Visit report: food packer, wet packing hall.

They stack crates by hand and want an enclosed six-axis robot arm to palletize them, on its own pedestal and with a gripper. We would sell about 100 a year.

**Crates.** Open Euro crates, 600 x 400 x 150 mm, up to 30 kg full. The rim is 15 mm wide. Each short side has a hand hole 120 wide and 30 high, 25 below the rim. Product stays at least 50 mm below the rim. Crates stand touching on the pallet, which is filled layer by layer. At the pick-up point they stand up to 8 mm too high or too low. The label must face outward on every side of the pallet.

**Reach.** The farthest crate centre is 2.0 m from the column's centre. Crates are set down level, from a pallet deck at 150 mm to a finished stack of 1.8 m. Pallets stand nearly all round, so the arm must swing through at least 320 degrees.

**Load and speed.** Rated payload is 60 kg at full reach. The three large joints should reach 130 degrees/s and the wrist joints 230. Other tools will follow, so the tool face must be ISO 9409-1-125-6-M10.

**Site.** The anchored foot must fit a plinth 1.2 m square. The complete machine may weigh 1,400 kg. Supply is 400 V three-phase, 8 kW, with air at 6 bar. The control cabinet stands outside the hall, and its cables arrive at floor level.

**Hygiene.** The hall is hosed down daily: IP65. Between the pedestal and the forearm no cable or hose may lie outside. Gear oil must be food-grade, NSF H1.

**Safety and service.** If power or air fails, the arm must stay put and the crate must stay held. Someone trapped must be freed by hand without opening the machine. The wrist must be exchangeable on site with the rest of the arm left standing.

The designer's answer:

**What the job asks**

With the crate level, its bottom hangs 518 mm under the wrist's centre. The wrist therefore works from 668 mm above the floor up to about 2,270, which includes 100 to lower a crate onto the top layer. The worst load on the shoulder is the arm stretched level: links, gripper and payload ask an estimated 5,600 N m.

**Design decisions**

1. **Axis 2 at mid-height.** I use links of 950 and 1,200 mm, with axis 2 set 250 ahead of axis 1 and 642 above the base's mounting face. Bolted to the floor, this arm would reach only 1.66 m on the top layer: 250 + √(2,150² − 1,626²). A pedestal of 780 puts axis 2 at 1,422, near the middle of the work, and the reach is then at least 2.2 m at both ends.

2. **One upper arm, on one side.** A fork with a beam on each side of the elbow would be 2 x 514 = 1,028 mm wide. A single hollow beam leaves the forearm in the middle plane and opens from its free side for service. The reducers' paired angular contact bearings take the tilting load.

3. **Springs inside the arm, not a heavier drive.** The 8 kW supply caps any one motor, so axes 1 and 2 get 7 kW motors of 32 N m. Through 3 x 59 = 177 : 1 at 85% that gives 4,800 N m, short of 5,600.
   - A counterweight 0.4 m behind the axis would need 1,630 / (9.81 x 0.4) = 415 kg and break the mass limit.
   - Instead, a crank pin 75 above axis 2 pulls a piston against three nested springs. With the arm level they give 3.2 kN + 235 N/mm x 79.6 mm = 21.9 kN on a lever of 74.5 mm, or 1,630 N m. The drive keeps 3,970 N m, 83% of its rating.

4. **Hollow drive cartridges.** Axes 1 to 4 share one construction in three sizes. An iron gear case carries the motor off centre, a pinion drives a hollow centre gear, and a hollow cycloidal reducer follows. The harness runs through clear bores of 60, 44 and 38 mm, so nothing hangs outside. Axis 3 has 16 N m x 177 x 0.85 = 2,400 N m. Axes 4 and 5 have 5.5 x 87 x 0.85 = 407 N m and are rated at 400, enough for 60 kg alone at 0.68 m from the axis, or at about 0.55 m with the head's and the gripper's own weight. Axis 6 is rated at 240 N m.

5. **A full turn that still has a hard stop.** A fixed dog and lug with crush blocks would leave about 255 degrees. The dog of axis 1 therefore sits on a ring that is dragged 53 degrees each way, which frees the full ±180. In a run-away the block gives at 135 kN, or 23 kN m. Ring and stop disc are wear steel of 450 HB.

6. **A wrist with its motors behind the fork.** Motors 5 and 6 lie across the housing. Spur trains in the two cheeks lead forward, and mitre gears turn the drive of axis 6 into the head. This couples axes 5 and 6, and the controller corrects for it.

7. **Hooks that grip from inside.** Outside jaws need a gap that touching crates do not have. Two jaws go down inside the crate and push their toes outward through the hand holes, ending 2 mm within its outline. Twice the crate's weight puts 294 N on each toe, besides the cushions' squeeze: 294 x 19 / 417 mm³ = 13 MPa. Four pins in the corners take the sideways load. Hollow silicone cushions press the crate onto the toes and allow for its height.

8. **A rotary feedthrough at the tool.** Hoses led straight to the valve would allow axis 6 about 90 degrees each way, too little to turn a label to any side. The feedthrough gives ±270.

9. **Keeping water out and oil in.** A V-ring closes each turning gap and runs on stainless steel. The arm's inside is held at 50 mbar. All gear baths hold H1 PAO oil of ISO VG 150, and the O-rings, shaft seals and gaskets standing in it are FKM.

10. **Materials by place.** Base and shoulder are ductile iron, since no drive lifts them. From the upper arm outward the housings are A356 aluminium, and only the gear cases stay iron. The pedestal is 304: a shell 800 across and 4 thick, on a foot ring of 1,040. Braking also pushes at the height of the arm, so I count twice the peak torque of axis 2 as tilting moment, 18 kN m. Its eight M20 anchors then see up to 4 x 18,000 / (8 x 0.94) = 9.6 kN each.

**Making 100 a year**

- Housings, gear cases and shaped covers: sand cast, then milled. The hatches' flat lids are laser-cut aluminium. The volume does not carry metal moulds, and cores give the hollow shapes. They need draft, machining stock and walls that feed toward risers.
- Pedestal, gripper frame, brackets and flat tracks: laser- or plasma-cut 304, bent, rolled or welded where needed. The pedestal's top is skimmed and drilled after welding.
- Gears: 16MnCr5, hobbed, case-hardened, then ground and honed.
- Shafts, most balancer parts, nose ring and tool flange: turned and milled.
- Bought: motors with brake and encoder, reducers, bearings, mitre gears, seals, cylinders, valve, feedthrough and sockets.

**Cables and hoses**

Separate harnesses for base, arm and forearm part at plug panels behind the shoulder's and the elbow's covers. They are clamped on both sides of each hollow axis. Above the pedestal, only the two loops from the forearm to the gripper and the gripper's own short lines lie outside.

**Order of assembly**

1. Weld, machine and anchor the pedestal.
2. Build the drive cartridges on the bench.
3. Join shoulder, drive 1, base, drag stop and connector plate, and bolt this column to the pedestal.
4. Fit drive 2 and the crank.
5. Close the spring cage under a press and pass it through the arm's lower opening of 444. Add the drawbar unloaded, and hang the arm upright.
6. Build the wrist. Add forearm, drive 4, extension, elbow and drive 3 behind it, and hang the whole on the arm.
7. Plug the harnesses, close the covers, test for leaks, set the zeros and fit the gripper.

For service, a hatch on the forearm reaches the wrist's ten screws, and another on the extension lets motor 4 out.

**Check against the brief**

- Reach 2.0 m, from deck to 1.8 m: met, 2.13 m at worst, since the crate's centre lies 90 mm off the tool's axis.
- Swing 320 degrees: met, 360. Label to any side: met, by ±270 at axis 6.
- Payload 60 kg: axis 2 is not shown yet, at an estimated 90% or so of its rating. Its worst pose is not the level one but the upper arm some 25 to 30 degrees above level with the forearm level, where the springs help less. Axis 3 is tight: payload 60 x 9.81 x 1.394 = 820 N m, forearm to gripper an estimated 1,300, which leaves about 280 for the elbow's own overhang. Both axes must be recalculated with the modelled masses before release. To be tested.
- Speed: the gearing allows 150 degrees/s in the large joints and 260 or more in the wrist. Missed when lifting full load at full reach: 7 kW x 0.85 / 3,970 N m = 1.5 rad/s, about 86 degrees/s continuous. The elbow is limited likewise. At 130 degrees/s axis 2 alone would need 3,970 x 2.27 / 0.85 = 10,600 W there, more than the supply gives. Question to the buyer, to be settled before release: is 86 enough for such lifts, or can the supply, and with it motors 2 and 3, grow?
- Tool face: met, six M10 on a circle of 125 round a pilot of 80 H7.
- Foot on 1.2 m: met, 1,040 mm. Cables at floor level: met, through an opening 240 wide at the foot of the pedestal's shell.
- Mass 1,400 kg: open. The 1,270 kg is only a budget, so the masses of all pieces must be added up before release.
- 400 V and air at 6 bar: met. 8 kW: to be tested, since motors 1 and 2 can each draw 7 kW and the controller must limit their sum.
- IP65: to be tested. H1 oil: met. Nothing outside up to the forearm: met.
- Touching crates: met when filled by layers. The cushions bulge 8 mm past the long sides above the rim, so a crate cannot go down beside a taller stack.
- Height ±8 mm: not yet certain; cushions and hand holes alone would allow ±11. The taught height lies 11 mm below the holding height, so at a crate 8 mm too high the gripper dips 30 + 11 + 8 = 49 mm below the rim. 50 is free, which leaves 1 mm for the errors of crate and arm. Teaching it 10 below would leave 2 at each end; whether that covers those errors has to be worked out.
- Loss of power or air: met. Brake 2 holds 40 x 177 = 7,080 N m against the 5,600 asked without springs, and the cylinders lock when out.
- Release by hand: one brake at a time from a station on the pedestal. For a joint that can be pushed aside, the push that its gearing asks must still be worked out. The brakes open only under current, so in a power cut a battery of 24 V and 7 Ah in the cabinet must feed the station; it is not in the model yet. Its line draws 2 A at most, and two hours take 2 x 2 = 4 Ah. For someone under the arm it is missed as yet: the released joint can sink onto the trapped person until the button is let go, so the arm must be supported first. For that the cell must also get a hand-pumped lift that bears and raises it, its load and height still to be worked out. The model still lacks this lift, and it still has motors 2 and 3 in their present size.
- Wrist exchange: the ten screws are in reach and the rest of the arm stays up. Unplugging the leads behind the loosened wrist is to be tested.

Open weak spots: at the end of axis 2's range the springs carry 30 kN, close to what their wire bears without a set. Set and fatigue must be calculated before release, and the wire or the crank's throw changed if they fall short. After a crash on axis 1 the crush block is renewed, and ring and disc are inspected.

design.py (build123d, millimetres) builds the pieces and their assembly, and ends with product, the parts list, where each made piece names the folder of its shop programs. Its other words: bodies: what moves as one, the first standing still; joins: how the copies of a body hold; joints: a tree, each at 0 in the pose drawn; loops: pins that close a linkage; couples: gears, screws, belts and cables; followers: pushed along until they touch; springs: their two ends; order: each copy with the way it comes from, and how far; show: about six seconds of the product at work; stands: false if it is held, hung or bolted down; mounted: what a wall, door or bench holds; pushed: stays until it is moved on; yearly: how many are made in a year; spec: the ratings, loads, sizes and flows of such a product; drives: what moves each axis; tools: tool points with their payload; harnesses: wires and cables with their ends, holds and runs, cut to length. Part 1 of 6:

FILE: design.py
"""Enclosed six-axis washdown arm, long forearm, on its pedestal, with a hook gripper for crates."""

import math
from functools import cache
from typing import Callable, NamedTuple

from build123d import *


# ---------------------------------------------------------------- Kinds of feature

class Holes(NamedTuple):
    """Holes at points of a frame. They start at height z and are drilled from the side way; a spot face of diameter sink lies at z, open for rise above."""
    at: Location
    points: list
    z: float
    way: int
    d: float
    depth: float
    kind: str = "through"
    sink: float = 0
    rise: float = 0
    fine: float = 0

    @property
    def pitch(self):
        return self.fine or PITCH.get(self.d, 0)


class Seat(NamedTuple):
    """A round machined face at height z, from radius inner to r, open for rise toward the side way, with a lead-in at its mouth."""
    at: Location
    r: float
    z: float
    way: int
    rise: float
    inner: float = 0
    lead: float = 0


class Rim(NamedTuple):
    """A broken edge of radius r, on a face at height z that looks toward the side way; side is 1 round the outside and -1 round a bore."""
    at: Location
    r: float
    z: float
    way: int
    side: int = 1


class Verge(NamedTuple):
    """A broken edge round a face of any outline. The frame's z looks out of the face; sketch(by) is the outline, drawn in by so much."""
    at: Location
    sketch: Callable


class Motor(NamedTuple):
    flange: float
    corner: float
    plate: float
    pilot: float
    circle: float
    screw: int
    shaft: int
    body: float
    brake: float
    length: float
    cap_r: float
    rotor_r: float


class Drive(NamedTuple):
    """One size of drive cartridge. Its frame: z from the motor's face toward the output, x toward the motor. Screw rings are (thread, radius, count, length)."""
    name: str
    motor: Motor
    module: float
    pinion: int
    gear: int
    rim_r: float
    case_r: float
    hub_r: float
    ring_r: float
    flange_r: float
    sleeve_r: float
    tube_r: float
    bore_r: float
    face: float
    end: float
    rim_screws: tuple
    hub_screws: tuple
    ring_screws: tuple
    gear_screws: tuple

    @property
    def offset(self):
        return self.module * (self.pinion + self.gear) / 2

    @property
    def pocket_r(self):
        return self.module * (self.gear / 2 + 1) + 3


class Stop(NamedTuple):
    """A hard stop; angles count from the dog's middle. Screws and dowels are (diameter, angle)."""
    swing: float
    thick: float
    dog: float
    block: float
    lug_r: float
    screws: tuple
    dowels: tuple
    dowel_hole: float
    block_screw: float


def polar(r, degrees):
    return r * math.cos(math.radians(degrees)), r * math.sin(math.radians(degrees))


def circle_of(r, count, first=None, gap=0):
    """Evenly spaced points, less those within gap degrees of +x."""
    angles = [(180 / count if first is None else first) + 360 * k / count for k in range(count)]
    return [polar(r, a) for a in angles if gap <= a % 360 <= 360 - gap]


def corners(u, v, centre=(0, 0)):
    return [(centre[0] + a * u, centre[1] + b * v) for a, b in ((1, 1), (-1, 1), (-1, -1), (1, -1))]


def frame(origin, z, x):
    return Plane(origin, x_dir=x, z_dir=z).location


def along_y(x=0, z=0, side=1):
    return frame((x, 0, z), (0, side, 0), (1, 0, 0))


def inset(circles, by):
    return [(u, v, r - by) for u, v, r in circles]


def clear(at, points, z, way, thread, depth, rise=0):
    return Holes(at, points, z, way, CLEARANCE[thread], depth, "through", SPOT[thread] if rise else 0, rise)


def face_groove(at, r, z, way, gap=0):
    """For an O-ring outside radius r, in a face at z that stands gap off its mate."""
    return Seat(at, r + GROOVE_WIDTH, z - way * (GROOVE_DEPTH - gap), way, GROOVE_DEPTH - gap, inner=r)


def gland(bore_r, z):
    """For an O-ring on a shaft, from z on."""
    return Seat(HERE, bore_r + 1, z, 1, GLAND_WIDTH, inner=bore_r - GLAND_DEPTH)


def tapped(at, points, z, way, thread, depth, through=False, fine=0):
    return Holes(at, points, z, way, thread, depth, "tapped through" if through else "tapped", fine=fine)


def plate_rims(r, bore_r, z, way):
    return [Rim(HERE, r, z, way), Rim(HERE, bore_r, z, way, -1)]


def radius_at(profile, z):
    """Of a half section whose z rises."""
    return next(a[0] + (b[0] - a[0]) * (z - a[1]) / (b[1] - a[1]) for a, b in zip(profile, profile[1:]) if a[1] <= z < b[1])


def row_at(first, second, x):
    """The section at x between two rows of a loft."""
    return [a + (b - a) * (x - first[0]) / (second[0] - first[0]) for a, b in zip(first, second)]


def lid_verge(at, circles):
    return Verge(at, lambda by: hull(inset(circles, by)))


def elbow_verge(row, way):
    return Verge(ALONG_X * Pos(0, 0, row[0]) * Rot(0, 90 - 90 * way, 0), lambda by: elbow_section(row, by, plane=Plane.XY))


def link_pin(at, r, angle, z, way):
    """For the relieved pin that clocks a bolted joint about its pilot, in one position only. It lies captive between two blind holes."""
    return Holes(at * Rot(0, 0, angle - 90), [(0, r)], z, way, LINK_PIN[0], LINK_PIN[1] / 2 + 1, "reamed")


def master_pin(at, r):
    """For a mastering pin. One stands on each side of a seam, and a slotted gauge goes over both only at the axis' zero."""
    return Holes(at, CENTRE, r, 1, MASTER_PIN[0] - UNDERSIZE, MASTER_PIN_DEPTH, "reamed")


HERE = Location()
CENTRE = [(0, 0)]
ALONG_X = frame((0, 0, 0), (1, 0, 0), (0, 1, 0))
FLIP = Rot(180, 0, 0)

# ---------------------------------------------------------------- Standards and fits

PITCH = {3: 0.5, 4: 0.7, 5: 0.8, 6: 1, 8: 1.25, 10: 1.5, 12: 1.75, 16: 2, 20: 2.5, 24: 3}
CLEARANCE = {3: 3.4, 4: 4.5, 5: 5.5, 6: 6.6, 8: 9, 10: 11, 12: 13.5, 16: 17.5, 20: 22}
HEAD = {3: 5.5, 4: 7, 5: 8.5, 6: 10, 8: 13, 10: 16, 12: 18, 16: 24, 20: 30}
HEX_KEY = {3: 2.5, 4: 3, 5: 4, 6: 5, 8: 6, 10: 8, 12: 10, 16: 14, 20: 17}
SPOT = {5: 10, 6: 11, 8: 15, 10: 18, 12: 20, 16: 26}
KEYS = {16: (5, 2), 19: (6, 2.5), 20: (6, 2.5), 24: (8, 3)}  # DIN 6885: width, height over the shaft
FINE_PITCH = 2
LEAD = 0.8  # lead-in chamfer
EDGE_BREAK, DRESSED = 0.5, 0.3  # off the cut edges that a hand meets: milled, and with the flap wheel
SLIP = 0.04  # off a pilot's radius
PUSH = 0.01  # off a ground seat (g6) that its ring or hub is pushed onto by hand
TIGHT = 0.02  # on a pressed radius
SNUG = 0.006  # the same for bearing rings and keyed gears
WARM_TIGHT = 0.02  # the same for a bearing ring in aluminium (P6), which grows away from it when warm
UNDERSIZE = 0.02  # off the reamer, for m6 pins that only their fit holds
REGISTER_PLAY = 0.15  # off the radius of a gear case's rim
SEAL_STRETCH, LIP_SET = 0.04, 0.25  # a free V-ring is so much smaller than its seat, and wider than its gap
SEAL_BITE, TRACK = 0.3, 1.5  # V-rings are drawn as fitted, so far into seat and track; the flat stainless tracks of axes 1 to 4
WASHERS, SEALING_WASHER = {10: (10.5, 20, 2), 12: (13, 24, 2.5), 20: (21, 37, 3)}, (6.2, 10, 1)  # bore, outside, thickness
CORD, GROOVE_WIDTH, GROOVE_DEPTH = 3, 4, 2.3  # face O-rings
THIN_CORD, GLAND_WIDTH, GLAND_DEPTH = 2, 2.7, 1.6  # O-rings on a shaft; the depth counts from the bore
GASKET, GASKET_GAP = 1, 0.8
BACKLASH = 0.1
LINK_PIN, MASTER_PIN, MASTER_PIN_DEPTH = (8, 20), (6, 14), 10  # diameter, length

# ---------------------------------------------------------------- Axes and pose

PEDESTAL_HEIGHT = 780
SHOULDER_HEIGHT, SHOULDER_OFFSET, ARM_LENGTH, FOREARM_LENGTH, FLANGE_REACH = 642, 250, 950, 1200, 194
POSE = {1: 20, 2: 26, 3: 56, 4: 0, 5: 98, 6: 20}
LIMITS = {1: (-180, 180), 2: (-120, 120), 3: (-140, 145), 4: (-270, 270), 5: (-120, 120), 6: (-270, 270)}
SPEEDS = {1: 150, 2: 150, 3: 150, 4: 260, 5: 260, 6: 400}
REDUCTION = {1: 59, 2: 59, 3: 59, 4: 29, 5: 29, 6: 19}  # after a 3 : 1 spur stage
TORQUES = {1: (4800, 9000), 2: (4800, 9000), 3: (2400, 4500), 4: (400, 1000), 5: (400, 1000), 6: (240, 600)}  # rated: motor x ratio x 0.85 at most

# ---------------------------------------------------------------- Drive cartridges of axes 1 to 4

LARGE_MOTOR = Motor(flange=140, corner=20, plate=12, pilot=130, circle=165, screw=10, shaft=24, body=210, brake=260, length=300, cap_r=58, rotor_r=42)
MEDIUM_MOTOR = Motor(flange=120, corner=18, plate=12, pilot=110, circle=130, screw=8, shaft=19, body=170, brake=215, length=250, cap_r=48, rotor_r=34)
SMALL_MOTOR = Motor(flange=92, corner=14, plate=10, pilot=80, circle=100, screw=6, shaft=16, body=120, brake=158, length=190, cap_r=36, rotor_r=24)
SHAFT_LENGTH, SOCKET_SPACING = 36.5, 20
MOTOR_SEALS = {16: (22, 32, 7), 19: (25, 35, 7), 24: (30, 42, 7)}  # shaft: the DIN 3760 seal that keeps the bath's oil out of motor and brake
END_WASHERS, END_WASHER_THICK = {16: (22, 5, 16), 19: (25, 6, 16), 24: (32, 8, 20)}, 5  # shaft: washer, its screw (DIN 332 centre thread) and length
LARGE = Drive("Large", LARGE_MOTOR, module=2, pinion=27, gear=81, rim_r=214, case_r=150, hub_r=135, ring_r=160, flange_r=188, sleeve_r=55, tube_r=35, bore_r=30, face=88, end=160,
              rim_screws=(10, 202, 16, 35), hub_screws=(16, 112, 10, 60), ring_screws=(12, 175, 16, 45), gear_screws=(6, 46, 6, 25))
MEDIUM = Drive("Medium", MEDIUM_MOTOR, module=2, pinion=22, gear=66, rim_r=160, case_r=120, hub_r=98, ring_r=117, flange_r=142, sleeve_r=43, tube_r=26, bore_r=22, face=80, end=138,
               rim_screws=(8, 150, 16, 30), hub_screws=(12, 87, 10, 60), ring_screws=(10, 129, 16, 35), gear_screws=(5, 35.5, 6, 25))
SMALL = Drive("Small", SMALL_MOTOR, module=1.5, pinion=24, gear=72, rim_r=131, case_r=101, hub_r=83, ring_r=96, flange_r=117, sleeve_r=39, tube_r=23, bore_r=19, face=80, end=138,
              rim_screws=(8, 121, 12, 30), hub_screws=(10, 73, 10, 60), ring_screws=(8, 107, 12, 30), gear_screws=(5, 32, 6, 25))
DRIVES = {1: LARGE, 2: LARGE, 3: MEDIUM, 4: SMALL}
CASE_RIM, CASE_WALL, CASE_HEIGHT, CASE_STOCK, TUBE_SEAT = 14, 18, 56, 3, 16
HUB_START, RING_START, SLEEVE_START, PINION_ROOM, PILOT_DEPTH, PILOT_GAP = 53, 58, 46, 47, 4, 0.5
PINION_FROM, PINION_TO, GEAR_FROM, GEAR_TO = 18, 42, 24, 48
MAIN_BEARING = (14, 16)  # radial section, width
DISCS_FROM = 89
OIL_SEAL = (4, 6)  # radial section, width
FIRST_RING_SCREW = {LARGE: 2.5, MEDIUM: 0, SMALL: 0}  # degrees; the drawbar of the balancer passes between two screws
HUB_PORTS = {LARGE: 45, MEDIUM: 135}  # oil ports in the hub's end, top and bottom, behind the arm's covers; on axis 1 they stay shut
RING_PORT = Rot(0, 0, 126.25) * Pos(0, 0, LARGE.end - 17) * ALONG_X  # between two screws, at the bottom of axis 1's bath: a pipe leads from it out through the base's wall
RING_DRAIN, DRAIN_SEAT, DRAIN_LENGTH = Holes(RING_PORT, CENTRE, LARGE.ring_r - 6, 1, 10, 11, "tapped through", 16, 6, fine=1), 225, 80
# Spring pins in the large hub's end, unevenly spaced: six centre the stop disc and take its crash torque (75 kN each at most, of 140), and two phase the crank
HUB_PIN_R, HUB_PIN_ANGLES, HUB_PIN_LENGTHS = 92, (90, 275, 0, 45, 180, 225), {"Stop": 70, "Crank": 40}
HUB_PINS = Holes(HERE, [polar(HUB_PIN_R, a) for a in HUB_PIN_ANGLES], LARGE.end, 1, 20, 21, "blind")
OIL_WAY_ANGLES = (216, 324)  # those of axis 4 lead out through the extension
OIL_WAYS = [Rot(0, 0, a) * Pos(0, 0, 27) * ALONG_X for a in OIL_WAY_ANGLES]
OIL_NIPPLE_SEAT, OIL_NIPPLE_LENGTH = 142, 50
# Stops: a dowelled dog has a block of soft aluminium and a pad at each end, and these meet a lug just past the range.
# The blocks bear the drives' peak torque (53 and 34 kN). At full speed and load they crush by two fifths (3.7 and 1 kJ), and are then renewed.
STOPS = {LARGE: Stop(swing=LIMITS[2][1] - LIMITS[2][0], thick=25, dog=20, block=43, lug_r=188, screws=(12, 14.5), dowels=(16, 8.5), dowel_hole=16.5, block_screw=32),
         MEDIUM: Stop(swing=LIMITS[3][1] - LIMITS[3][0], thick=30, dog=16, block=28, lug_r=140, screws=(8, 12.5), dowels=(12, 6.5), dowel_hole=12.3, block_screw=18.5)}
OVERRUN, PAD_THICK, LUG_TOP, STOP_SCREW, STOP_DOWEL = 1, 6, 55, 45, 40  # degrees; then lengths
SEAM_2 = 285  # the upper arm's inner faces
SEAM_4 = 564  # the forearm's rear face
DRIVE_1 = frame((0, 0, 334), (0, 0, -1), (-1, 0, 0))
DRIVE_2 = frame((SHOULDER_OFFSET, SEAM_2 - LARGE.face, SHOULDER_HEIGHT), (0, 1, 0), (-1, 0, 1))
DRIVE_3 = frame((0, SEAM_2 - MEDIUM.face, 0), (0, 1, 0), (-1, 0, -1))
DRIVE_4 = frame((SEAM_4 - SMALL.face, 0, 0), (1, 0, 0), (0, 0, 1))
WASH_SEALS = {1: (214, 14), 2: (238, 15), 3: (165, 15), 4: (139, 14), 5: (66, 9), 6: (52, 6)}  # seat radius, width

# Harness brackets
SHEET, BRACKET_WIDTH, GROMMET_HOLE = 5, 56, 44
BRACKET_FOOT, BRACKET_LEG, BRACKET_SHIFT = -88, -40, -4
BRACKET_HOLES = [(-62, 0), (-78, 0)]
SHORT_BRACKET, TALL_BRACKET = 140, 330
ANGLE_HEIGHT, ANGLE_FOOT, ANGLE_HOLES = 105, 32, [(20, 15), (20, -15)]
ANGLE_PLACES = {LARGE: Rot(0, 0, -20) * Pos(128, 0, LARGE.end - 5), MEDIUM: Rot(0, 0, 42.5) * Pos(87, 0, MEDIUM.end - 5)}
ARM_EARTH = Rot(0, 0, -50) * Pos(149, 0, LARGE.end - 5)
GROMMET_BORES = {"Large": 29, "Medium": 22.5, "Small": 17.5}
# Where harnesses part, a panel on the bracket holds their plug pairs (v from the bracket's top); the windows suit the housings' mounting ears
PANEL_OUTLINE, PANEL_THICK, PANEL_SCREWS = [(-20, -75, 5), (30, -75, 20), (110, -45, 8), (110, 85, 8), (55, 85, 8), (35, -15, 10), (-20, -15, 5)], 2, [(0, -25), (0, -65)]
PANEL_WINDOWS = [(85, 20 * k - 30, *size) for k, size in enumerate(((20, 14.5), (14.5, 8.5), (32, 11), (38.5, 8.5), (32.5, 8.5), (12, 12)))]
PANEL_SEAT = ALONG_X * Pos(0, 0, BRACKET_LEG - SHEET)


def screw_ring(screws, gap=0):
    return circle_of(screws[1], screws[2], gap=gap)


def rim_points(s):
    return screw_ring(s.rim_screws, gap=0 if s is LARGE else 30)


def ring_points(s):
    return circle_of(s.ring_screws[1], s.ring_screws[2], FIRST_RING_SCREW[s])


def motor_points(m, x=0):
    return [(x + u, v) for u, v in circle_of(m.circle / 2, 4)]


def ring_screws(s, at, grip):
    return clear(at, ring_points(s), grip, 1, s.ring_screws[0], grip)


def ring_pin(s, at, way=-1):
    return link_pin(at, s.ring_screws[1], FIRST_RING_SCREW[s] + 180 / s.ring_screws[2], s.face, way)


def rim_pin(s, at, way=1):
    return link_pin(at, s.rim_screws[1], 180, 0, way)


def dog_span(s):
    return s.case_r + 3, s.flange_r


def pad_angle(s):
    """From the dog's middle to the face of a pad."""
    return STOPS[s].block + math.degrees(2 * PAD_THICK / sum(dog_span(s)))


def dog_holes(s):
    """Screws and dowels of the dog, and the screws of its two blocks. The dowels have less play than the screws, and so take the shear of a crash."""
    stop = STOPS[s]
    pair = lambda angle: [polar(sum(dog_span(s)) / 2, 180 + side * angle) for side in (1, -1)]
    return (clear(HERE, pair(stop.screws[1]), 0, -1, stop.screws[0], stop.thick), Holes(HERE, pair(stop.dowels[1]), 0, -1, stop.dowel_hole, stop.thick),
            clear(HERE, pair(stop.block_screw), 0, -1, 5, stop.thick))


def dog_seat(s, z, way, depth):
    """The same holes in the flange that carries the dog."""
    screws, dowels, blocks = dog_holes(s)
    return [tapped(HERE, screws.points, z, way, STOPS[s].screws[0], depth, True), dowels._replace(z=z, way=way, d=STOPS[s].dowels[0] - UNDERSIZE, depth=depth, kind="reamed through"), tapped(HERE, blocks.points, z, way, 5, depth, True)]


@cache
def case_cuts(s):
    m, motor = s.motor, Pos(s.offset, 0, 0)
    head, ways = s.hub_screws[0] + 1, {}
    for k, at in enumerate(OIL_WAYS if s is SMALL else ()):
        ways |= {("oil way", k): Holes(at, CENTRE, s.case_r + 2, 1, 8, s.case_r - s.pocket_r + 4), ("oil nipple", k): tapped(at, CENTRE, s.case_r + 2, 1, 12, 14, fine=1)}
    return ways | {
        "back": Seat(HERE, s.rim_r + 8, 0, -1, 8),
        "front": Seat(HERE, s.case_r + 8, CASE_HEIGHT, 1, 8),
        "rim face": Seat(HERE, s.rim_r + 8, CASE_RIM, 1, 8, inner=(STOPS[s].lug_r if s in STOPS else s.case_r) + 3),
        "rim": Seat(HERE, s.rim_r + 8, -1, 1, CASE_RIM + 1, inner=s.rim_r - REGISTER_PLAY),
        "hub": Seat(HERE, s.hub_r, HUB_START, 1, CASE_HEIGHT - HUB_START, lead=LEAD),
        "groove": face_groove(HERE, s.pocket_r + 2.5, HUB_START, 1),
        "motor groove": face_groove(motor, s.module * s.pinion / 2 + 9, PILOT_DEPTH, -1, PILOT_GAP),
        "tube": Seat(HERE, s.tube_r - 1, -1, 1, TUBE_SEAT + 1, lead=0.4),
        "tube face": Seat(HERE, s.tube_r + 2, TUBE_SEAT, 1, CASE_WALL - TUBE_SEAT),
        "pilot": Seat(motor, m.pilot / 2, PILOT_DEPTH, -1, PILOT_DEPTH, lead=LEAD),
        "pinion": Seat(motor, s.module * (s.pinion / 2 + 1) + 2, PINION_ROOM, -1, PINION_ROOM),
        "hub screws": clear(HERE, screw_ring(s.hub_screws, gap=30), head, -1, s.hub_screws[0], HUB_START - head, head),
        "rim screws": tapped(HERE, rim_points(s), 0, -1, 8, CASE_RIM, True) if s is SMALL else clear(HERE, rim_points(s), CASE_RIM, 1, s.rim_screws[0], CASE_RIM),
        "pin": rim_pin(s, HERE, -1)._replace(depth=LINK_PIN[1] / 2, kind="reamed to the cone"),
        "motor screws": tapped(HERE, motor_points(m, s.offset), 0, -1, m.screw, CASE_WALL, True),
        "bracket": tapped(HERE, [(u + BRACKET_SHIFT, v) for u, v in BRACKET_HOLES], 0, -1, 6, 11),
        "plugs": tapped(HERE, [polar(s.pocket_r - 13, a) for a in (105, -105)], 0, -1, 10, CASE_WALL, True, fine=1)}


# ---------------------------------------------------------------- Pedestal

PEDESTAL_R, PEDESTAL_WALL, PEDESTAL_SEAM = 400, 4, 0.1  # seam: degrees left open for the weld
FOOT_R, FOOT_BORE_R, FOOT_THICK = 520, 370, 15
TOP_R, TOP_BORE_R, TOP_THICK, TOP_STOCK = PEDESTAL_R + 3, 225, 28, 2
GUSSETS, GUSSET_THICK, GUSSET_OUTLINE = 8, 8, [(0, 0), (95, 0), (65, 440), (12, 700), (0, 700)]
ANCHORS = clear(HERE, circle_of(470, 8), FOOT_THICK, 1, 20, FOOT_THICK)
CABLE_EXIT = (240, 480)  # width and height of the opening behind, for the cables, an arm, and the connector plate on edge
CABLE_EXIT_ANGLE = 67.5
KIT = Rot(0, 0, 56) * Pos(PEDESTAL_R + 5, 0, 0)  # the pressurising unit hangs from the top plate's edge
KIT_SIZE, KIT_LUG, KIT_SCREWS = (70, 56, 200), 4, [(-22, 15), (-22, -15)]
STATION, STATION_SIZE = Rot(0, 0, 132) * Pos(PEDESTAL_R + 5, 0, 0), (60, 70, 120)  # so does the brake release station, behind

# ---------------------------------------------------------------- Base (z from the mounting face)

BASE_SKIN = [(0, -4), (330.5, -4), (330, 26, 8), (229, 63, 30), (224, 320), (0, 320)]
BASE_ROOM = [(0, -10), (196, -10), (196, 30), (205, 75, 20), (203, 206, 8), (192, 218, 8), (156, 218), (156, 249), (196, 249), (200, 253), (200, 282), (214, 300), (214, 326), (0, 326)]
BASE_TOP, BASE_BOLT_R, BASE_BOLT_SEAT, BOLT_POCKET_R = 316, 285, 28, 25
BOLT_SCALLOP, BOLT_BOSS_R = [(25, 27), (58, 31)], 19  # each bolt stands on a boss in a scallop that drains outward: height, radius
BASE_SHELF = frame((0, 0, DRIVE_1.position.Z - LARGE.face), (0, 0, -1), (-1, 0, 0))
SIDE_FACE = frame((-238, 0, 165), (-1, 0, 0), (0, -1, 0))
SIDE_PLATE, SIDE_PLATE_THICK, SIDE_WINDOW, SIDE_WINDOW_DROP = (196, 180), 8, (140, 100), 18
SIDE_FACING = (236, 186, 10)  # width, height, corner
RATING_PLATE, RATING_PLATE_THICK, RATING_PLATES_AT = (56, 40, 2), 0.5, [(48, -64), (-48, -64)]
SIDE_PAD = (-241, -190, 102, 50, 258)  # x from, x to, half width, z from, z to
STOP_BLOCK = (-296, -200, 42, 262, 312)
LIMITER_SEAT, LIMITER_FACING = Pos(-264, 0, STOP_BLOCK[4] - 3), (70, 104)  # the block's top takes the stop that narrows axis 1 to suit a cell
INDEX, INDEX_R, INDEX_ANGLE, INDEX_SCREW_ANGLE, INDEX_HEIGHT, INDEX_THICK = Rot(0, 0, 135) * Pos(0, 0, 297), 224.5, 22, 9, 15, 1.5  # the strip under the rim that carries the zero mark of axis 1
INDEX_SCREWS = [tapped(Rot(0, 0, side * INDEX_SCREW_ANGLE) * Pos(0, 0, INDEX_HEIGHT / 2) * ALONG_X, CENTRE, INDEX_R, 1, 3, 11, True) for side in (1, -1)]
# Drag stop of axis 1: a tooth on the reducer's hub has play in a ring that carries the dog, so that the dog meets the base's lug only past the range
# Tooth, dog and lug lie in one plane, so that a crash (135 kN, 23 kN m) does not tilt the ring: its plate is whole, and the tooth meets the ends of a rib that stands on it.
BASE_LUG = (-FIRST_RING_SCREW[LARGE] - 180 / LARGE.ring_screws[2], 7, 153, 60, 146)  # direction, half angle, inner radius, z from, z to
DRAG_THICK, DRAG_PLAY, DRAG_SHIM, DRAG_SCREW = STOPS[LARGE].thick, 0.3, 0.5, 70
JOURNAL_DISC_R, STOP_DISC_R, RIB_R, STOP_DISC_BORE_R, TOOTH_R, TOOTH_ANGLE, DRAG_RING_R = 112, 120, 122, 70, 150, 20, 190
DRAG_ANGLE = OVERRUN + pad_angle(LARGE) + BASE_LUG[1]
PLATE_R, PLATE_THICK, PLATE_SEAT = 215, 6, 10
BASE_CUTS = {
    "foot": Seat(HERE, 340, 0, -1, 8),
    "plate": Seat(HERE, PLATE_R + 1, PLATE_SEAT, -1, PLATE_SEAT),
    "top": Seat(HERE, 230, BASE_TOP, 1, 8),
    "foot rim": Rim(HERE, radius_at(BASE_SKIN, 0), 0, -1),
    "top rim": Rim(HERE, radius_at(BASE_SKIN, BASE_TOP), BASE_TOP, 1),
    "shelf": Seat(BASE_SHELF, LARGE.flange_r + 2, 0, -1, 5),
    "bore": Seat(BASE_SHELF, LARGE.ring_r, 30, -1, 30, lead=LEAD),
    "back face": Seat(BASE_SHELF, 187, 25, 1, 6),
    "ring screws": ring_screws(LARGE, BASE_SHELF, 25),
    "pin": ring_pin(LARGE, DRIVE_1),
    "drain": Holes(DRIVE_1 * RING_PORT, CENTRE, DRAIN_SEAT, 1, 12, 24, "through", 22, 4),
    "bolts": Holes(HERE, circle_of(BASE_BOLT_R, 8), BASE_BOLT_SEAT, 1, 22, BASE_BOLT_SEAT, "through", 2 * BOLT_POCKET_R, 28),
    "dowels": Holes(HERE, circle_of(BASE_BOLT_R, 2), 0, -1, 16, 20, "reamed"),
    "plate screws": tapped(HERE, circle_of(206, 8), PLATE_SEAT, -1, 6, 12),
    "limiter": tapped(LIMITER_SEAT, circle_of(20, 2, 90), 0, 1, 16, 28),
    **{("index", k): h._replace(at=INDEX * h.at) for k, h in enumerate(INDEX_SCREWS)},
    "earth": Holes(HERE, [polar(170, BASE_LUG[0])], BASE_LUG[3] + 2, -1, 6, 11, "tapped", 30, 2),
    "side screws": tapped(SIDE_FACE, corners(86, 76), 0, 1, 6, 14)}

# Connector plate: what stands on its inner face
PLATE_FACE = PLATE_SEAT - GASKET_GAP
POWER_AT, POWER_CUTOUT, POWER_SCREWS = (-4, 0), (36, 112), (16, 65)
SIGNAL_AT, ENCODER_AT, USER_AT, AIR_AT, PURGE_AT = (-95, -140), (-30, -150), (60, 70), (62, -62), (130, -90)
SWITCH_AT, GLAND_AT, RELEASE_AT, EARTH_AT = (-25, 165), (-120, 130), (-75, 135), (110, 125)
EARTH_BAR_AT, EARTH_BAR, EARTH_WAYS, EARTH_PITCH = (15, 115), (140, 12, 12), 12, 9
EARTH_BAR_SCREWS = clear(HERE, circle_of(63, 2, 0), EARTH_BAR[2], 1, 5, EARTH_BAR[2])
ROUND_SOCKET_HOLE, ROUND_SOCKET_SCREWS, EARTH_SEAT = 20, 10, 5
BOARD_AT, BOARD_SIZE, BOARD_HOLES, BOARD_THICK, BOARD_LIFT = (-112, 0), (100, 170), (44, 79), 1.6, 10
BRAKE_AMPS, ENCODER_AMPS = {1: 1.1, 2: 1.1, 3: 1, 4: 0.75, 5: 0.75, 6: 0.75}, 0.12
BOARD_SUPPORTS = corners(*BOARD_HOLES) + [(BOARD_HOLES[0], 0), (-BOARD_HOLES[0], 0)]
# A hood sheds what the reducer's seal may weep clear of the board, and the plate drains into a clear bowl, which keeps the shell tight
HOOD_FOOT, HOOD_WALL, HOOD_TIP, HOOD_HEIGHT, HOOD_SLOPE, HOOD_WIDTH, HOOD_THICK, HOOD_CLIP = -183, -165, -54, 70, 6, 180, 1.5, (12, 45)
HOOD_PATH = [(HOOD_FOOT, 0), (HOOD_WALL, 0), (HOOD_WALL, HOOD_HEIGHT), (HOOD_TIP, HOOD_HEIGHT + (HOOD_TIP - HOOD_WALL) * math.tan(math.radians(HOOD_SLOPE)))]
HOOD_SCREWS, BOWL_AT = clear(HERE, [(-176, 30), (-176, -30)], HOOD_THICK, 1, 5, HOOD_THICK), (-142, -112)
PLATE_CUTS = {
    "screws": clear(HERE, BASE_CUTS["plate screws"].points, -PLATE_THICK, -1, 6, PLATE_THICK),
    "sockets": Holes(HERE, [SIGNAL_AT, ENCODER_AT, USER_AT], 0, 1, ROUND_SOCKET_HOLE, PLATE_THICK),
    "power": tapped(HERE, corners(*POWER_SCREWS, POWER_AT), 0, 1, 4, PLATE_THICK, True),
    "round": tapped(HERE, [p for c in (SIGNAL_AT, ENCODER_AT, USER_AT) for p in corners(ROUND_SOCKET_SCREWS, ROUND_SOCKET_SCREWS, c)], 0, 1, 3, PLATE_THICK, True),
    "board": tapped(HERE, [(BOARD_AT[0] + u, BOARD_AT[1] + v) for u, v in BOARD_SUPPORTS], 0, 1, 3, PLATE_THICK, True),
    "fittings": tapped(HERE, [AIR_AT, PURGE_AT, RELEASE_AT], 0, 1, 16, PLATE_THICK, True, fine=1),
    "switch": tapped(HERE, [SWITCH_AT, GLAND_AT, BOWL_AT], 0, 1, 12, PLATE_THICK, True, fine=1),
    "hood": tapped(HERE, HOOD_SCREWS.points, 0, 1, 5, PLATE_THICK, True),
    "earth bar": tapped(Pos(*EARTH_BAR_AT), EARTH_BAR_SCREWS.points, 0, 1, 5, PLATE_THICK, True),
    "bracket": tapped(HERE, [(-u, v) for u, v in BRACKET_HOLES] + [EARTH_AT], 0, 1, 6, PLATE_THICK, True)}

# ---------------------------------------------------------------- Shoulder (z from the mounting face)

SHOULDER_WALL = 20
SKIRT = [(0, 326), (222, 326), (222, 488), (254, 540), (196, 732), (178, 752), (110, 786), (0, 806)]
SKIRT_ROOM = [(0, 320), (190, 320), (190, 368), (202, 382), (202, 494), (232, 543), (178, 722), (165, 736), (103, 767), (0, 785)]
# Sections across axis 2: y, then the rear and the front circle as (x, z, r)
HOOD_LEFT = [(0, [(-36, 652, 160), (250, 642, 259)]), (130, [(-48, 652, 134), (250, 642, 256)]), (228, [(-57, 651, 88), (250, 642, 253)])]
HOOD_RIGHT = [(0, [(-36, 652, 160), (250, 642, 259)]), (-80, [(-26, 651, 154), (232, 643, 243)]), (-170, [(-2, 648, 138), (190, 644, 198)]), (-262, [(30, 645, 114), (138, 645, 133)])]
HOOD_ROOM_END = (208, [(-55, 651, 76), (250, 642, 232)])
DRUM_2 = [(0, 3), (249.5, 3), (248, 86), (0, 86)]  # in the frame of drive 2
DRUM_2_ROOM = [(0, -60), (190, -60), (190, 3), (210, 3), (210, 6), (218, 6), (219.5, 92), (0, 92)]  # the wall stays thick up to the rim, whose risers feed the flange through it
DRUM_2_FLANGE = [(180, -32), (224, -32), (245, -56), (245, 60), (180, 60)]
SHOULDER_BOSS = (-57, 651, 75, 237)  # x, z, radius, y of its face
EYE_AT, EYE_SEAT, EYE_BOSS_R = (-52, 0), 832, 27
LUG = (-160, -92, 336, 378, 258)  # x from, x to, z from, z to, outer radius
SHOULDER_FACE = frame((0, -258, 645), (0, -1, 0), (1, 0, 0))
SHOULDER_LID = [(30, 0, 115), (139, 0, 135)]
SHOULDER_LID_RISE, LID_FLANGE = 30, 26
SHOULDER_LID_POINTS = [(u + polar(r - 13, a)[0], polar(r - 13, a)[1]) for (u, _, r), angles in zip(SHOULDER_LID, ((110, 180, 250), (-65, 0, 65))) for a in angles]
SHOULDER_CUTS = {
    "skirt": Seat(DRIVE_1, 230, 4, 1, 8),
    "register 1": Seat(DRIVE_1, LARGE.rim_r, 0, 1, 4, lead=LEAD),
    "screws 1": tapped(DRIVE_1, rim_points(LARGE), 0, 1, 10, 24),
    "drum": Seat(DRIVE_2, 255, 83, 1, 8),
    "seal": Seat(DRIVE_2, 255, LARGE.face - WASH_SEALS[2][1], 1, 10, inner=WASH_SEALS[2][0]),
    "skirt rim": Rim(DRIVE_1, SKIRT[1][0], 4, 1),
    "drum rim": Rim(DRIVE_2, radius_at(DRUM_2, LARGE.face - WASH_SEALS[2][1]), LARGE.face - WASH_SEALS[2][1], 1),
    "register 2": Seat(DRIVE_2, LARGE.rim_r, 0, 1, 6, lead=LEAD),
    "screws 2": tapped(DRIVE_2, rim_points(LARGE), 0, 1, 10, 24),
    "pin 1": rim_pin(LARGE, DRIVE_1),
    "pin 2": rim_pin(LARGE, DRIVE_2),
    "master": master_pin(Pos(SHOULDER_OFFSET, SEAM_2 - 26, SHOULDER_HEIGHT) * ALONG_X, 249),
    "cover": Seat(SHOULDER_FACE * Pos(95, 0, 0), 220, 0, 1, 8),
    "cover screws": tapped(SHOULDER_FACE, SHOULDER_LID_POINTS, 0, 1, 8, 14),
    "eye face": Seat(Pos(*EYE_AT), EYE_BOSS_R + 2, EYE_SEAT, 1, 8),
    "eye": tapped(HERE, [EYE_AT], EYE_SEAT, 1, 24, 42)}

# ---------------------------------------------------------------- Upper arm (x from axis 2 toward axis 3)

ARM_WALL, HUB_WALL = 14, 13.5
ARM_HALF_WIDTHS, ARM_INNER, ARM_PARTING, ARM_OUTER, ARM_FACE = (244, 148), 290, 380, 508, 514
LOWER_HUB, UPPER_HUB = along_y(), along_y(ARM_LENGTH)
HUB_RADII, OPENINGS, COVER_SCREW_R = (251, 170), (222, 138), (238, 156)
HUB_ROOTS = (251, 177)  # radii of the inner faces, which carry the seal tracks
HUB_SKINS = [[(0, SEAM_2 - 4), (root, SEAM_2 - 4), (root + 2.5, ARM_PARTING), (r, ARM_FACE + 4), (0, ARM_FACE + 4)] for root, r in zip(HUB_ROOTS, HUB_RADII)]
COVER_FLATS, COVER_RISE, COVER_EDGE, COVER_WALL, COVER_SEAT = (185, 122), (34, 30), 9, 7, 7
COVER_BORES, COVER_THREAD, COVER_NOTCH = (217, 138), (10, 8), (30, 26)  # the screws lie in notches that drain over the rim
TIE_BRIDGES, TIE_BRIDGE_TOP = [(290, 166), (580, 128)], 380  # cast bridges for the ties of the harness
ARM_GRIPS = (23, 20)  # flanges under the ring screws
RING_TURNS = {2: 0, 3: sum(LIMITS[3]) / 2}  # the joint's angle at which the stop dog stands opposite the motor
RING_2 = Rot(0, 90 - RING_TURNS[2], 0) * Pos(-SHOULDER_OFFSET, 0, -SHOULDER_HEIGHT) * DRIVE_2
RING_3 = Pos(ARM_LENGTH, 0, 0) * Rot(0, RING_TURNS[3], 0) * DRIVE_3

# Spring balancer; along its axis z runs from the pivot toward the crank
# It is a cartridge, closed and tested under a press; its outline lies within a circle of 438, and so passes the lower opening whole.
BALANCER_Y, CRANK_THROW, PIVOT_X, PIVOT_D, CRANK_PIN_D = 399, 75, 613, 20, 30
PIVOT_LENGTH, PIVOT_HEAD, PIVOT_BOSS_R, PIVOT_GAP, PIVOT_BUSH = 198, (28, 9), 30, 171, (PIVOT_D + 0.04, 23, 25)
PIVOT_SEAT = along_y(PIVOT_X) * Pos(0, 0, ARM_INNER + PIVOT_HEAD[1])
PIVOT_SCREWS = clear(HERE, circle_of(21, 2, 90), -3.5, -1, 5, 3.5, PIVOT_HEAD[1] - 3.5)
CAP_SIZE, CAP_CORNER, CAP_THICK, CAP_GRIP, REAR_CAP, CAP_RIDGE, FRONT_CAP = (160, 168), 16, 20, 9, 16, 36, 386  # the pivot runs through a ridge on the rear cap, in the plane of its back
TIE_POINTS, TIE_FLATS = corners(65, 69), 16
PISTON_AT, PISTON_THICK, PISTON_R, PISTON_LENGTH, SPRING_PILOT_R = REAR_CAP + 0.5, 14, 94, 195, 26
DRAWBAR_D, DRAWBAR_STUD, DRAWBAR_LENGTH, GUIDE_LENGTH, GUIDE_SEAT_R = 40, 36, 260, 40, 24  # the piston stays clear of the guide while a crush block gives
# 235 N/mm and 3.2 kN of preload give 1,630 N m with the arm level, and leave the drive 3,970 of the 5,600 that links and payload ask
SPRINGS = {"Outer": (22, 166, 7.5, 375), "Middle": (17, 117, 10.5, 365), "Inner": (12, 78, 15.5, 363)}  # wire, outside diameter, active coils, free length
ROD_END = (73, 19, 22, 30, 110, 65)  # ISO 12240-4, bore 30: eye, width, ball width, thread, length, thread length
CRANK_R, CRANK_THICK = 112, 20
CRANK_PIN_FROM = BALANCER_Y - ROD_END[2] / 2 - DRIVE_2.position.Y - LARGE.end
CRANK_PIN_TO = CRANK_PIN_FROM + ROD_END[2]
CRANK_SCREWS = clear(HERE, circle_of(96, 8), 8, 1, 12, 8, CRANK_THICK - 8)
CRANK_THREAD = tapped(HERE, [(CRANK_THROW, 0)], CRANK_PIN_TO, 1, 10, 26)
CRANK_TURN = 45  # on its hub, which puts the pin plumb over the axis
CRANK_DOWELS = Holes(HERE, [polar(HUB_PIN_R, a - CRANK_TURN) for a in HUB_PIN_ANGLES[:2]], CRANK_THICK, 1, HUB_PINS.d, CRANK_THICK)
CRANK_PIN = Vector(polar(CRANK_THROW, POSE[2])[0], BALANCER_Y, polar(CRANK_THROW, POSE[2])[1])
PIVOT = Vector(PIVOT_X, BALANCER_Y, 0)
PULL = (CRANK_PIN - PIVOT).length - (PIVOT_X - CRANK_THROW)
SPRING_FITTED = round(FRONT_CAP - PISTON_AT - PISTON_THICK - PULL, 2)
ARM_CUTS = {"pivot": Holes(along_y(PIVOT_X), CENTRE, ARM_INNER + PIVOT_HEAD[1], -1, PIVOT_D, PIVOT_LENGTH + 2, "reamed to the cone", 2 * PIVOT_HEAD[0] + 1, PIVOT_HEAD[1]),
            "pivot mouth": Seat(PIVOT_SEAT, PIVOT_D / 2, 2, -1, 2, lead=LEAD), "pivot groove": face_groove(PIVOT_SEAT, PIVOT_D / 2 + 2.5, 0, -1),
            "pivot rim": Rim(along_y(PIVOT_X), PIVOT_HEAD[0] + 0.5, ARM_INNER, -1, -1),
            "pivot screws": tapped(PIVOT_SEAT, PIVOT_SCREWS.points, 0, -1, 5, BALANCER_Y - PIVOT_GAP / 2 - PIVOT_SEAT.position.Y, True)}
for k, (hub, ring, size) in enumerate(((LOWER_HUB, RING_2, LARGE), (UPPER_HUB, RING_3, MEDIUM))):
    ARM_CUTS |= {
        ("inner face", k): Seat(hub, HUB_RADII[k] + 12, SEAM_2, -1, 8),
        ("bore", k): Seat(hub, size.ring_r, SEAM_2 + 28, -1, 28, lead=LEAD),
        ("back face", k): Seat(hub, size.flange_r, SEAM_2 + ARM_GRIPS[k], 1, 6),
        ("ring screws", k): ring_screws(size, ring * Pos(0, 0, size.face), ARM_GRIPS[k]),
        ("pin", k): ring_pin(size, ring),
        ("master", k): master_pin(Pos(k * ARM_LENGTH, SEAM_2 + 10, 0) * (FLIP, HERE)[k], HUB_ROOTS[k] + 1),
        ("outer face", k): Seat(hub, HUB_RADII[k] + 6, ARM_FACE, 1, 8),
        ("inner rim", k): Rim(hub, radius_at(HUB_SKINS[k], SEAM_2), SEAM_2, -1),
        ("outer rim", k): Rim(hub, radius_at(HUB_SKINS[k], ARM_FACE), ARM_FACE, 1),
        ("groove", k): face_groove(hub, OPENINGS[k] + 4, ARM_FACE, 1),
        ("cover screws", k): tapped(hub, circle_of(COVER_SCREW_R[k], 5, (36, 0)[k]), ARM_FACE, 1, COVER_THREAD[k], 16)}

# ---------------------------------------------------------------- Elbow, extension, forearm (x from axis 3 along axis 4)

ELBOW_WALL = 13
# Sections: x, half width at the crease, top, bottom, half width above, half width below, corner radius
ELBOW_ROWS = [(-229, 165, 104, 240, 122, 130, 40), (-110, 175, 156, 219, 136, 145, 60), (20, 176, 182, 192, 150, 155, 95), (100, 171, 175, 178, 160, 160, 135), (154, 166, 166, 166, 163, 163, 158)]
ELBOW_ROOM_ROWS = [(-188, 169, 124, 236, 127, 135, 46), *ELBOW_ROWS[1:3], (123, 169, 171, 173, 161, 161, 145)]
ELBOW_FRONT, ELBOW_REAR, ELBOW_BORE_R = 150, -225, 126
TAIL_ROWS = [(0, 165, 105, 240, 122, 130, 40), (-14, 163, 98, 237, 120, 128, 40), (-110, 80, 24, 110, 66, 68, 30)]
TAIL_SHIFT, TAIL_WALL = -48, 9  # the tail's tip lies toward the motor's end
DRUM_3 = [(0, -205), (171, -205), (171, 78), (0, 78)]  # in the frame of drive 3
DRUM_3_ROOM = [(0, 3), (156, 3), (157, 84), (0, 84)]
DRUM_3_BORE_R = 140
TAIL_POINTS = [(side * y, z) for side in (1, -1) for y, z in ((97, 83), (151.5, -30), (108, -219))]
# The extension's screws lean, so that a straight driver reaches each through the rear opening
EXTENSION_LEAN, EXTENSION_GRIP, CONE_RELIEF = 14, 21.5, 10
EXTENSION_SCREW = Pos(141, 0, ELBOW_FRONT) * Rot(0, EXTENSION_LEAN, 0)
EXTENSION_SCREWS = [ALONG_X * Rot(0, 0, 360 * (k + 0.5) / 16) * EXTENSION_SCREW for k in range(16)]
SCREW_CONE = [(p.X, p.Z) for side in (-1, 1) for p in [(EXTENSION_SCREW * Pos(side * 11, 0, 0.1 - EXTENSION_GRIP)).position]]  # the face under their washers: radius, x
ELBOW_CUTS = {
    "front": Seat(ALONG_X, 172, ELBOW_FRONT, 1, 24),
    "bore": Seat(ALONG_X, ELBOW_BORE_R, ELBOW_FRONT - 29, 1, 29, lead=LEAD),
    **{("screw", k): Holes(at, CENTRE, -EXTENSION_GRIP, -1, CLEARANCE[10], EXTENSION_GRIP + 2, "through", CLEARANCE[10], 1) for k, at in enumerate(EXTENSION_SCREWS)},
    "drum": Seat(DRIVE_3, 178, MEDIUM.face - 5, 1, 6),
    "seal": Seat(DRIVE_3, 178, MEDIUM.face - WASH_SEALS[3][1], 1, 10, inner=WASH_SEALS[3][0]),
    "passage": Seat(DRIVE_3, MEDIUM.rim_r + 1, 9, 1, MEDIUM.face - 14, lead=LEAD),
    "register": Seat(DRIVE_3, MEDIUM.rim_r, 0, 1, 9, lead=LEAD),
    "drive screws": tapped(DRIVE_3, rim_points(MEDIUM), 0, 1, 8, 19),
    "drive pin": rim_pin(MEDIUM, DRIVE_3),
    "pin": link_pin(ALONG_X, 138, 90, ELBOW_FRONT, 1),
    "master": master_pin(Pos(0, DRIVE_3.position.Y - 8, 0), 172),
    "rear": Seat(ALONG_X, 300, ELBOW_REAR, -1, 8),
    "rear verge": elbow_verge(row_at(*ELBOW_ROWS[:2], ELBOW_REAR), -1),
    "front verge": elbow_verge(row_at(*ELBOW_ROWS[-2:], ELBOW_FRONT), 1),
    "drum rim": Rim(DRIVE_3, DRUM_3[1][0], MEDIUM.face - WASH_SEALS[3][1], 1),
    "cover screws": tapped(ALONG_X, TAIL_POINTS, ELBOW_REAR, -1, 8, 15)}
EXTENSION_SKIN = [(0, 141), (130, 141), (130, 147), (165, 147), (164, 200), (143, 515), (144, 522), (151, 532), (151, 562), (0, 562)]
EXTENSION_ROOM = [(0, 135), (110, 135), (110, 182), (139, 186, 8), (149, 200, 8), (133, 450), (132, 463, 2), (106, 463), (106, 487), (127, 487), (127, 490), (133, 490), (133, 568), (0, 568)]
# Motor 4 lies under a hatch, whose cover is flush with the tube's crest: it is unplugged, unscrewed, drawn back by 78 and lifted out there
MOTOR_HATCH_LEAN, MOTOR_HATCH_SIZE, MOTOR_HATCH_WINDOW = 4, (284, 154, 20), (250, 120, 14)
MOTOR_HATCH = Pos(333, 0, 150) * Rot(0, MOTOR_HATCH_LEAN, 0)
MOTOR_HATCH_POINTS = corners(126, 67) + corners(42, 68.5) + corners(133.5, 24)

EXTENSION_CUTS = {
    "end": Seat(ALONG_X, 135, ELBOW_FRONT - 6, -1, 6),
    "rear": Seat(ALONG_X, 170, ELBOW_FRONT, -1, 6, inner=ELBOW_BORE_R - SLIP),
    **{("screw", k): tapped(at, CENTRE, -1.5, -1, 10, 27) for k, at in enumerate(EXTENSION_SCREWS)},
    **{("oil way", k): Holes(DRIVE_4 * at, CENTRE, OIL_NIPPLE_SEAT, 1, CLEARANCE[12], 11, "through", 22, 4) for k, at in enumerate(OIL_WAYS)},
    "groove": face_groove(ALONG_X, 150, ELBOW_FRONT, -1),
    "access": Holes(DRIVE_4, rim_points(SMALL), ELBOW_FRONT - 6 - DRIVE_4.position.X, -1, 14, 42),
    "front": Seat(DRIVE_4, 156, SMALL.face - 5, 1, 6),
    "seal": Seat(DRIVE_4, 156, SMALL.face - WASH_SEALS[4][1], 1, 9, inner=WASH_SEALS[4][0]),
    "rear rim": Rim(ALONG_X, radius_at(EXTENSION_SKIN, ELBOW_FRONT), ELBOW_FRONT, -1),
    "front rim": Rim(DRIVE_4, EXTENSION_SKIN[-2][0], SMALL.face - WASH_SEALS[4][1], 1),
    "register": Seat(DRIVE_4, SMALL.rim_r, 0, 1, 6),
    "back face": Seat(DRIVE_4, 129, -18, -1, 6),
    "drive screws": clear(DRIVE_4, rim_points(SMALL), -18, -1, 8, 18),
    "drive pin": rim_pin(SMALL, DRIVE_4),
    "pin": ELBOW_CUTS["pin"]._replace(way=-1),
    "master": master_pin(along_y(SEAM_4 - 23), 152),
    "hatch screws": tapped(MOTOR_HATCH, MOTOR_HATCH_POINTS, 0, 1, 5, 9)}
FOREARM_FRONT, WRIST_BORE_R, CLAMP_SPAN, WRIST_EARTH_R = 720, 72, 60, 61
FOREARM_SKIN = [(0, 561), (151, 561), (151, 582), (145, 590), (128, 723), (76, 723), (76, 727), (0, 727)]
FOREARM_ROOM = [(0, 555), (92, 555), (92, 594), (122, 596, 6), (129, 606, 6), (119, 690, 6), (111, 699, 6), (50, 699), (50, 733), (0, 733)]
WRIST_SCREWS = circle_of(85, 10)
# A hatch on top gives a hand and a ratchet the screws of the wrist, which so comes off alone
HATCH, HATCH_SIZE, HATCH_WINDOW, HATCH_THICK = Pos(647, 0, 146), (104, 140, 18), (70, 106, 14), 4
HATCH_POINTS = corners(40, 58) + circle_of(43.5, 2, 0)
FOREARM_CUTS = {
    "rear": Seat(ALONG_X, 156, SEAM_4, -1, 6),
    "bore": Seat(ALONG_X, SMALL.ring_r, SEAM_4 + 33, -1, 33, lead=LEAD),
    "ring screws": tapped(DRIVE_4, ring_points(SMALL), SMALL.face, -1, 8, 20),
    "ring pin": ring_pin(SMALL, DRIVE_4),
    "pin": link_pin(ALONG_X, 88, 0, FOREARM_FRONT, 1),
    "master": master_pin(along_y(SEAM_4 + 9), 152),
    "earth": tapped(ALONG_X, [(0, WRIST_EARTH_R)], FOREARM_FRONT + 4, 1, 6, 11),
    "end": Seat(ALONG_X, 80, FOREARM_FRONT + 4, 1, 6),
    "front": Seat(ALONG_X, 134, FOREARM_FRONT, 1, 4, inner=WRIST_BORE_R - SLIP),
    "screws": Holes(ALONG_X, WRIST_SCREWS, FOREARM_FRONT - 18, -1, CLEARANCE[10], 18, "through", 21, 4),
    "hatch screws": tapped(HATCH, HATCH_POINTS, 0, 1, 5, 9),
    "rear rim": Rim(ALONG_X, radius_at(FOREARM_SKIN, SEAM_4), SEAM_4, -1),
    "front rim": Rim(ALONG_X, radius_at(FOREARM_SKIN, FOREARM_FRONT), FOREARM_FRONT, 1),
    "groove": face_groove(ALONG_X, 100, FOREARM_FRONT, 1),
    "clamp": tapped(ALONG_X, circle_of(CLAMP_SPAN, 2, 0), FOREARM_FRONT + 4, 1, 6, 13)}

# ---------------------------------------------------------------- Wrist

WRIST_ROWS = [(717, 128, 128), (880, 126, 115), (1120, 126, 97)]  # x, half width, half height
WRIST_ROOM_ROWS = [(750, 104, 104, 96), (826, 92, 88, 50), (1038, 92, 80, 45)]  # the same and a corner radius
WRIST_MODULE, WRIST_PINION, WRIST_IDLER, WRIST_WHEEL = 2, 27, 54, 81
IDLER_X = FOREARM_LENGTH - WRIST_MODULE * (WRIST_WHEEL + WRIST_IDLER) / 2
SECOND_IDLER_X = IDLER_X - WRIST_MODULE * WRIST_IDLER
MOTOR_5_X, MOTOR_6_X = (x - WRIST_MODULE * (WRIST_IDLER + WRIST_PINION) / 2 for x in (IDLER_X, SECOND_IDLER_X))
CHEEK = [(MOTOR_6_X, 0, 83), (FOREARM_LENGTH, 0, 116)]
CHEEK_INNER, CHEEK_FLOOR, CHEEK_FACE, CHEEK_RIM = 80, 114, 150, 16
CROTCH = [(1109, 0), (1028, 140), (1340, 140), (1340, -140), (1028, -140)]
CROTCH_ROOM, FORK_HALF = [(1090, 0, 20), (1052, 66, 10), (1020, 66), (1020, -66), (1052, -66, 10)], CHEEK_INNER
CROTCH_ROOM_HALF = FORK_HALF - 4  # leaves the cheeks' roots about as thick as the cheeks
MOUNT_Y, TRUNNION_Y, STUD_Y, GEAR_Y, GEAR_WIDTH, REDUCER_5_Y = 106, 110, 112, 130, 16, 103
MOUNT_R, MOUNT_THICK, TRUNNION_R = 62, 10, 49
# The V-rings of axis 5 run on turned tracks that stand proud of the fork, so that water runs off. The free lips (158.5 over both) clear the fork, and ride up the tracks' ramps
SEAL_SPIGOT, TRACK_FLOOR, TRACK_R, TRACK_FLAT_R = 8, CHEEK_INNER + 2, 85, 76.5
LEFT_AXIS, RIGHT_AXIS = along_y(FOREARM_LENGTH), along_y(FOREARM_LENGTH, side=-1)
MOTOR_AXES = {5: along_y(MOTOR_5_X, side=-1), 6: along_y(MOTOR_6_X)}
IDLER_AXES = [along_y(IDLER_X, side=-1), along_y(IDLER_X), along_y(SECOND_IDLER_X)]
MOUNT_POINTS, TRUNNION_POINTS = circle_of(55, 4, 0), circle_of(56, 6)
WRIST_LID_POINTS = [(x + polar(r - 8, a)[0], polar(r - 8, a)[1]) for x, r, angles in
                    ((CHEEK[0][0], 83, (96, 152, 208, 264)), (984, 94, (96, 264)), (1092, 105, (96, 264)), (CHEEK[1][0], 116, (-96, -58, -19, 19, 58, 96))) for a in angles]
WRIST_LID_THICK, WRIST_FIELD, WRIST_FIELD_RISE, WRIST_BOSS = 8, [(1000, 0, 64), (FOREARM_LENGTH, 0, 84)], 18, (48, 31)
WRIST_PLUGS, PLUG_NOTCH = [(980, 52), (980, -52)], (26, 5)  # fill and drain of each cheek's oil bath, in notches of the raised field: diameter, depth
HOLDER_SCREWS, HOLDER_TOP, HOLDER_THICK = WRIST_LID_POINTS[-2:], (1262, 160), 6
OUTLET = Pos(790, 0, 130)  # the face of the user outlets
OUTLET_PAD, OUTLET_SOCKET, OUTLET_AIR = (48, 88), (0, 20), (0, -22)
# Wrist reducers: flange, body and hub radius; flange back, body front, hub back, hub front; ring and hub screws
WRIST_REDUCERS = {5: ((80, 65, 54), (-14, 21, -15, 29), (6, 72.5, 12, 25), (10, 40, 10, 45)), 6: ((71, 58, 52), (-15, 24, -32, 24), (6, 66, 12, 45), (10, 30, 8, 30))}
WRIST_HUB_PINS = {5: 28, 6: 39}  # radii
EARTH_LUG = (755, 785, 12, 50)  # x from, x to, half width, distance from the axis
WRIST_CUTS = {
    "rear": Seat(ALONG_X, 134, FOREARM_FRONT, -1, 6),
    "rear rim": Rim(ALONG_X, row_at(*WRIST_ROWS[:2], FOREARM_FRONT)[2], FOREARM_FRONT, -1),
    "bore": Seat(ALONG_X, WRIST_BORE_R, FOREARM_FRONT + 32, -1, 32, lead=LEAD),
    "screws": tapped(ALONG_X, WRIST_SCREWS, FOREARM_FRONT, -1, 10, 20),
    "pin": FOREARM_CUTS["pin"]._replace(way=-1),
    "master": master_pin(Pos(FOREARM_LENGTH, -95, 0) * ALONG_X, 118),
    "earth": Holes(ALONG_X, [(0, -WRIST_EARTH_R)], EARTH_LUG[0] + 2, -1, 6, 11, "tapped", 18, 2),
    "reducer": Seat(RIGHT_AXIS, 82, REDUCER_5_Y, 1, 12),
    "reducer bore": Seat(RIGHT_AXIS, 65, FORK_HALF - 1, 1, REDUCER_5_Y - FORK_HALF + 1, lead=LEAD),
    "reducer screws": tapped(RIGHT_AXIS, screw_ring(WRIST_REDUCERS[5][2]), REDUCER_5_Y, 1, 6, 13),
    "trunnion": Seat(LEFT_AXIS, MOUNT_R + 2, TRUNNION_Y, 1, 5),
    "trunnion bore": Seat(LEFT_AXIS, TRUNNION_R, FORK_HALF - 1, 1, TRUNNION_Y - FORK_HALF + 1, lead=LEAD),
    "trunnion screws": tapped(LEFT_AXIS, TRUNNION_POINTS, TRUNNION_Y, 1, 6, 13),
    "rear mount screw": tapped(MOTOR_AXES[6], MOUNT_POINTS[2:3], MOUNT_Y, 1, 6, 14, True),
    "outlet": Seat(OUTLET, 55, 0, 1, 6),
    "socket": Holes(OUTLET, [OUTLET_SOCKET], 0, 1, ROUND_SOCKET_HOLE, 42),
    "socket screws": tapped(OUTLET, corners(ROUND_SOCKET_SCREWS, ROUND_SOCKET_SCREWS, OUTLET_SOCKET), 0, 1, 3, 7),
    "air way": Holes(OUTLET, [OUTLET_AIR], 0, 1, 15, 42),
    "air": tapped(OUTLET, [OUTLET_AIR], 0, 1, 16, 16, fine=1)}
for k, axis in enumerate((RIGHT_AXIS, LEFT_AXIS)):
    WRIST_CUTS |= {
        ("face", k): Seat(axis * Pos(-145, 0, 0), 290, CHEEK_FACE, 1, 6),
        ("verge", k): lid_verge(axis * Pos(-FOREARM_LENGTH, 0, CHEEK_FACE), CHEEK),
        ("track", k): Seat(axis, TRACK_R, TRACK_FLOOR, -1, 6),
        ("cover screws", k): tapped(axis * Pos(-FOREARM_LENGTH, 0, 0), WRIST_LID_POINTS, CHEEK_FACE, 1, 6, 15),
        ("mount", k): Seat(MOTOR_AXES[5 + k], MOUNT_R, MOUNT_Y, 1, CHEEK_FLOOR - MOUNT_Y, lead=LEAD),
        ("mount screws", k): tapped(MOTOR_AXES[5 + k], [p for p in MOUNT_POINTS if k == 0 or p != MOUNT_POINTS[2]], MOUNT_Y, 1, 6, 13)}
for k, axis in enumerate(IDLER_AXES):
    WRIST_CUTS["stud", k] = Holes(axis, CENTRE, STUD_Y, 1, 16, 21, "reamed", 28, 2)

# Head (x from axis 5 toward the flange)
HEAD_R, HEAD_HALF, NOSE_R, NOSE_FACE, NOSE_RING, FLANGE_BACK = 85, 76, 76, 128, (143, 166), 172
HEAD_RIGHT, HEAD_LEFT = along_y(side=-1), along_y()
REDUCER_6 = frame((NOSE_FACE, 0, 0), (-1, 0, 0), (0, 0, 1))
HEAD_BEARING, SHAFT_BEARING, IDLER_BEARING = (60, 95, 18), (20, 42, 12), (20, 47, 14)  # 6012, 6004, 6204
MITRE_MODULE, MITRE_TEETH, MITRE_FRONT, MITRE_BACK, MITRE_BORE = 2.5, 20, 19, 42, 16
# The head is an oil bath of its own, filled with 1 litre to above the gears in any attitude. Its two ports fill and drain it; through either the teeth are seen into mesh, and their backlash is gauged.
# A shim behind each gear, chosen from 0.2 to 1.8 in steps of 0.1, sets it on the apex
HEAD_BEARING_Y, HEAD_SEAL, HEAD_PORT_AT, HEAD_PLUG, MITRE_SHIM = HEAD_HALF - HEAD_BEARING[2], (60, 80, 7), (0, 18), (20, 1.5), (16.2, 26, 1)
MITRE_SHOULDER, HEAD_CORE_R = MITRE_BACK + MITRE_SHIM[2], 37
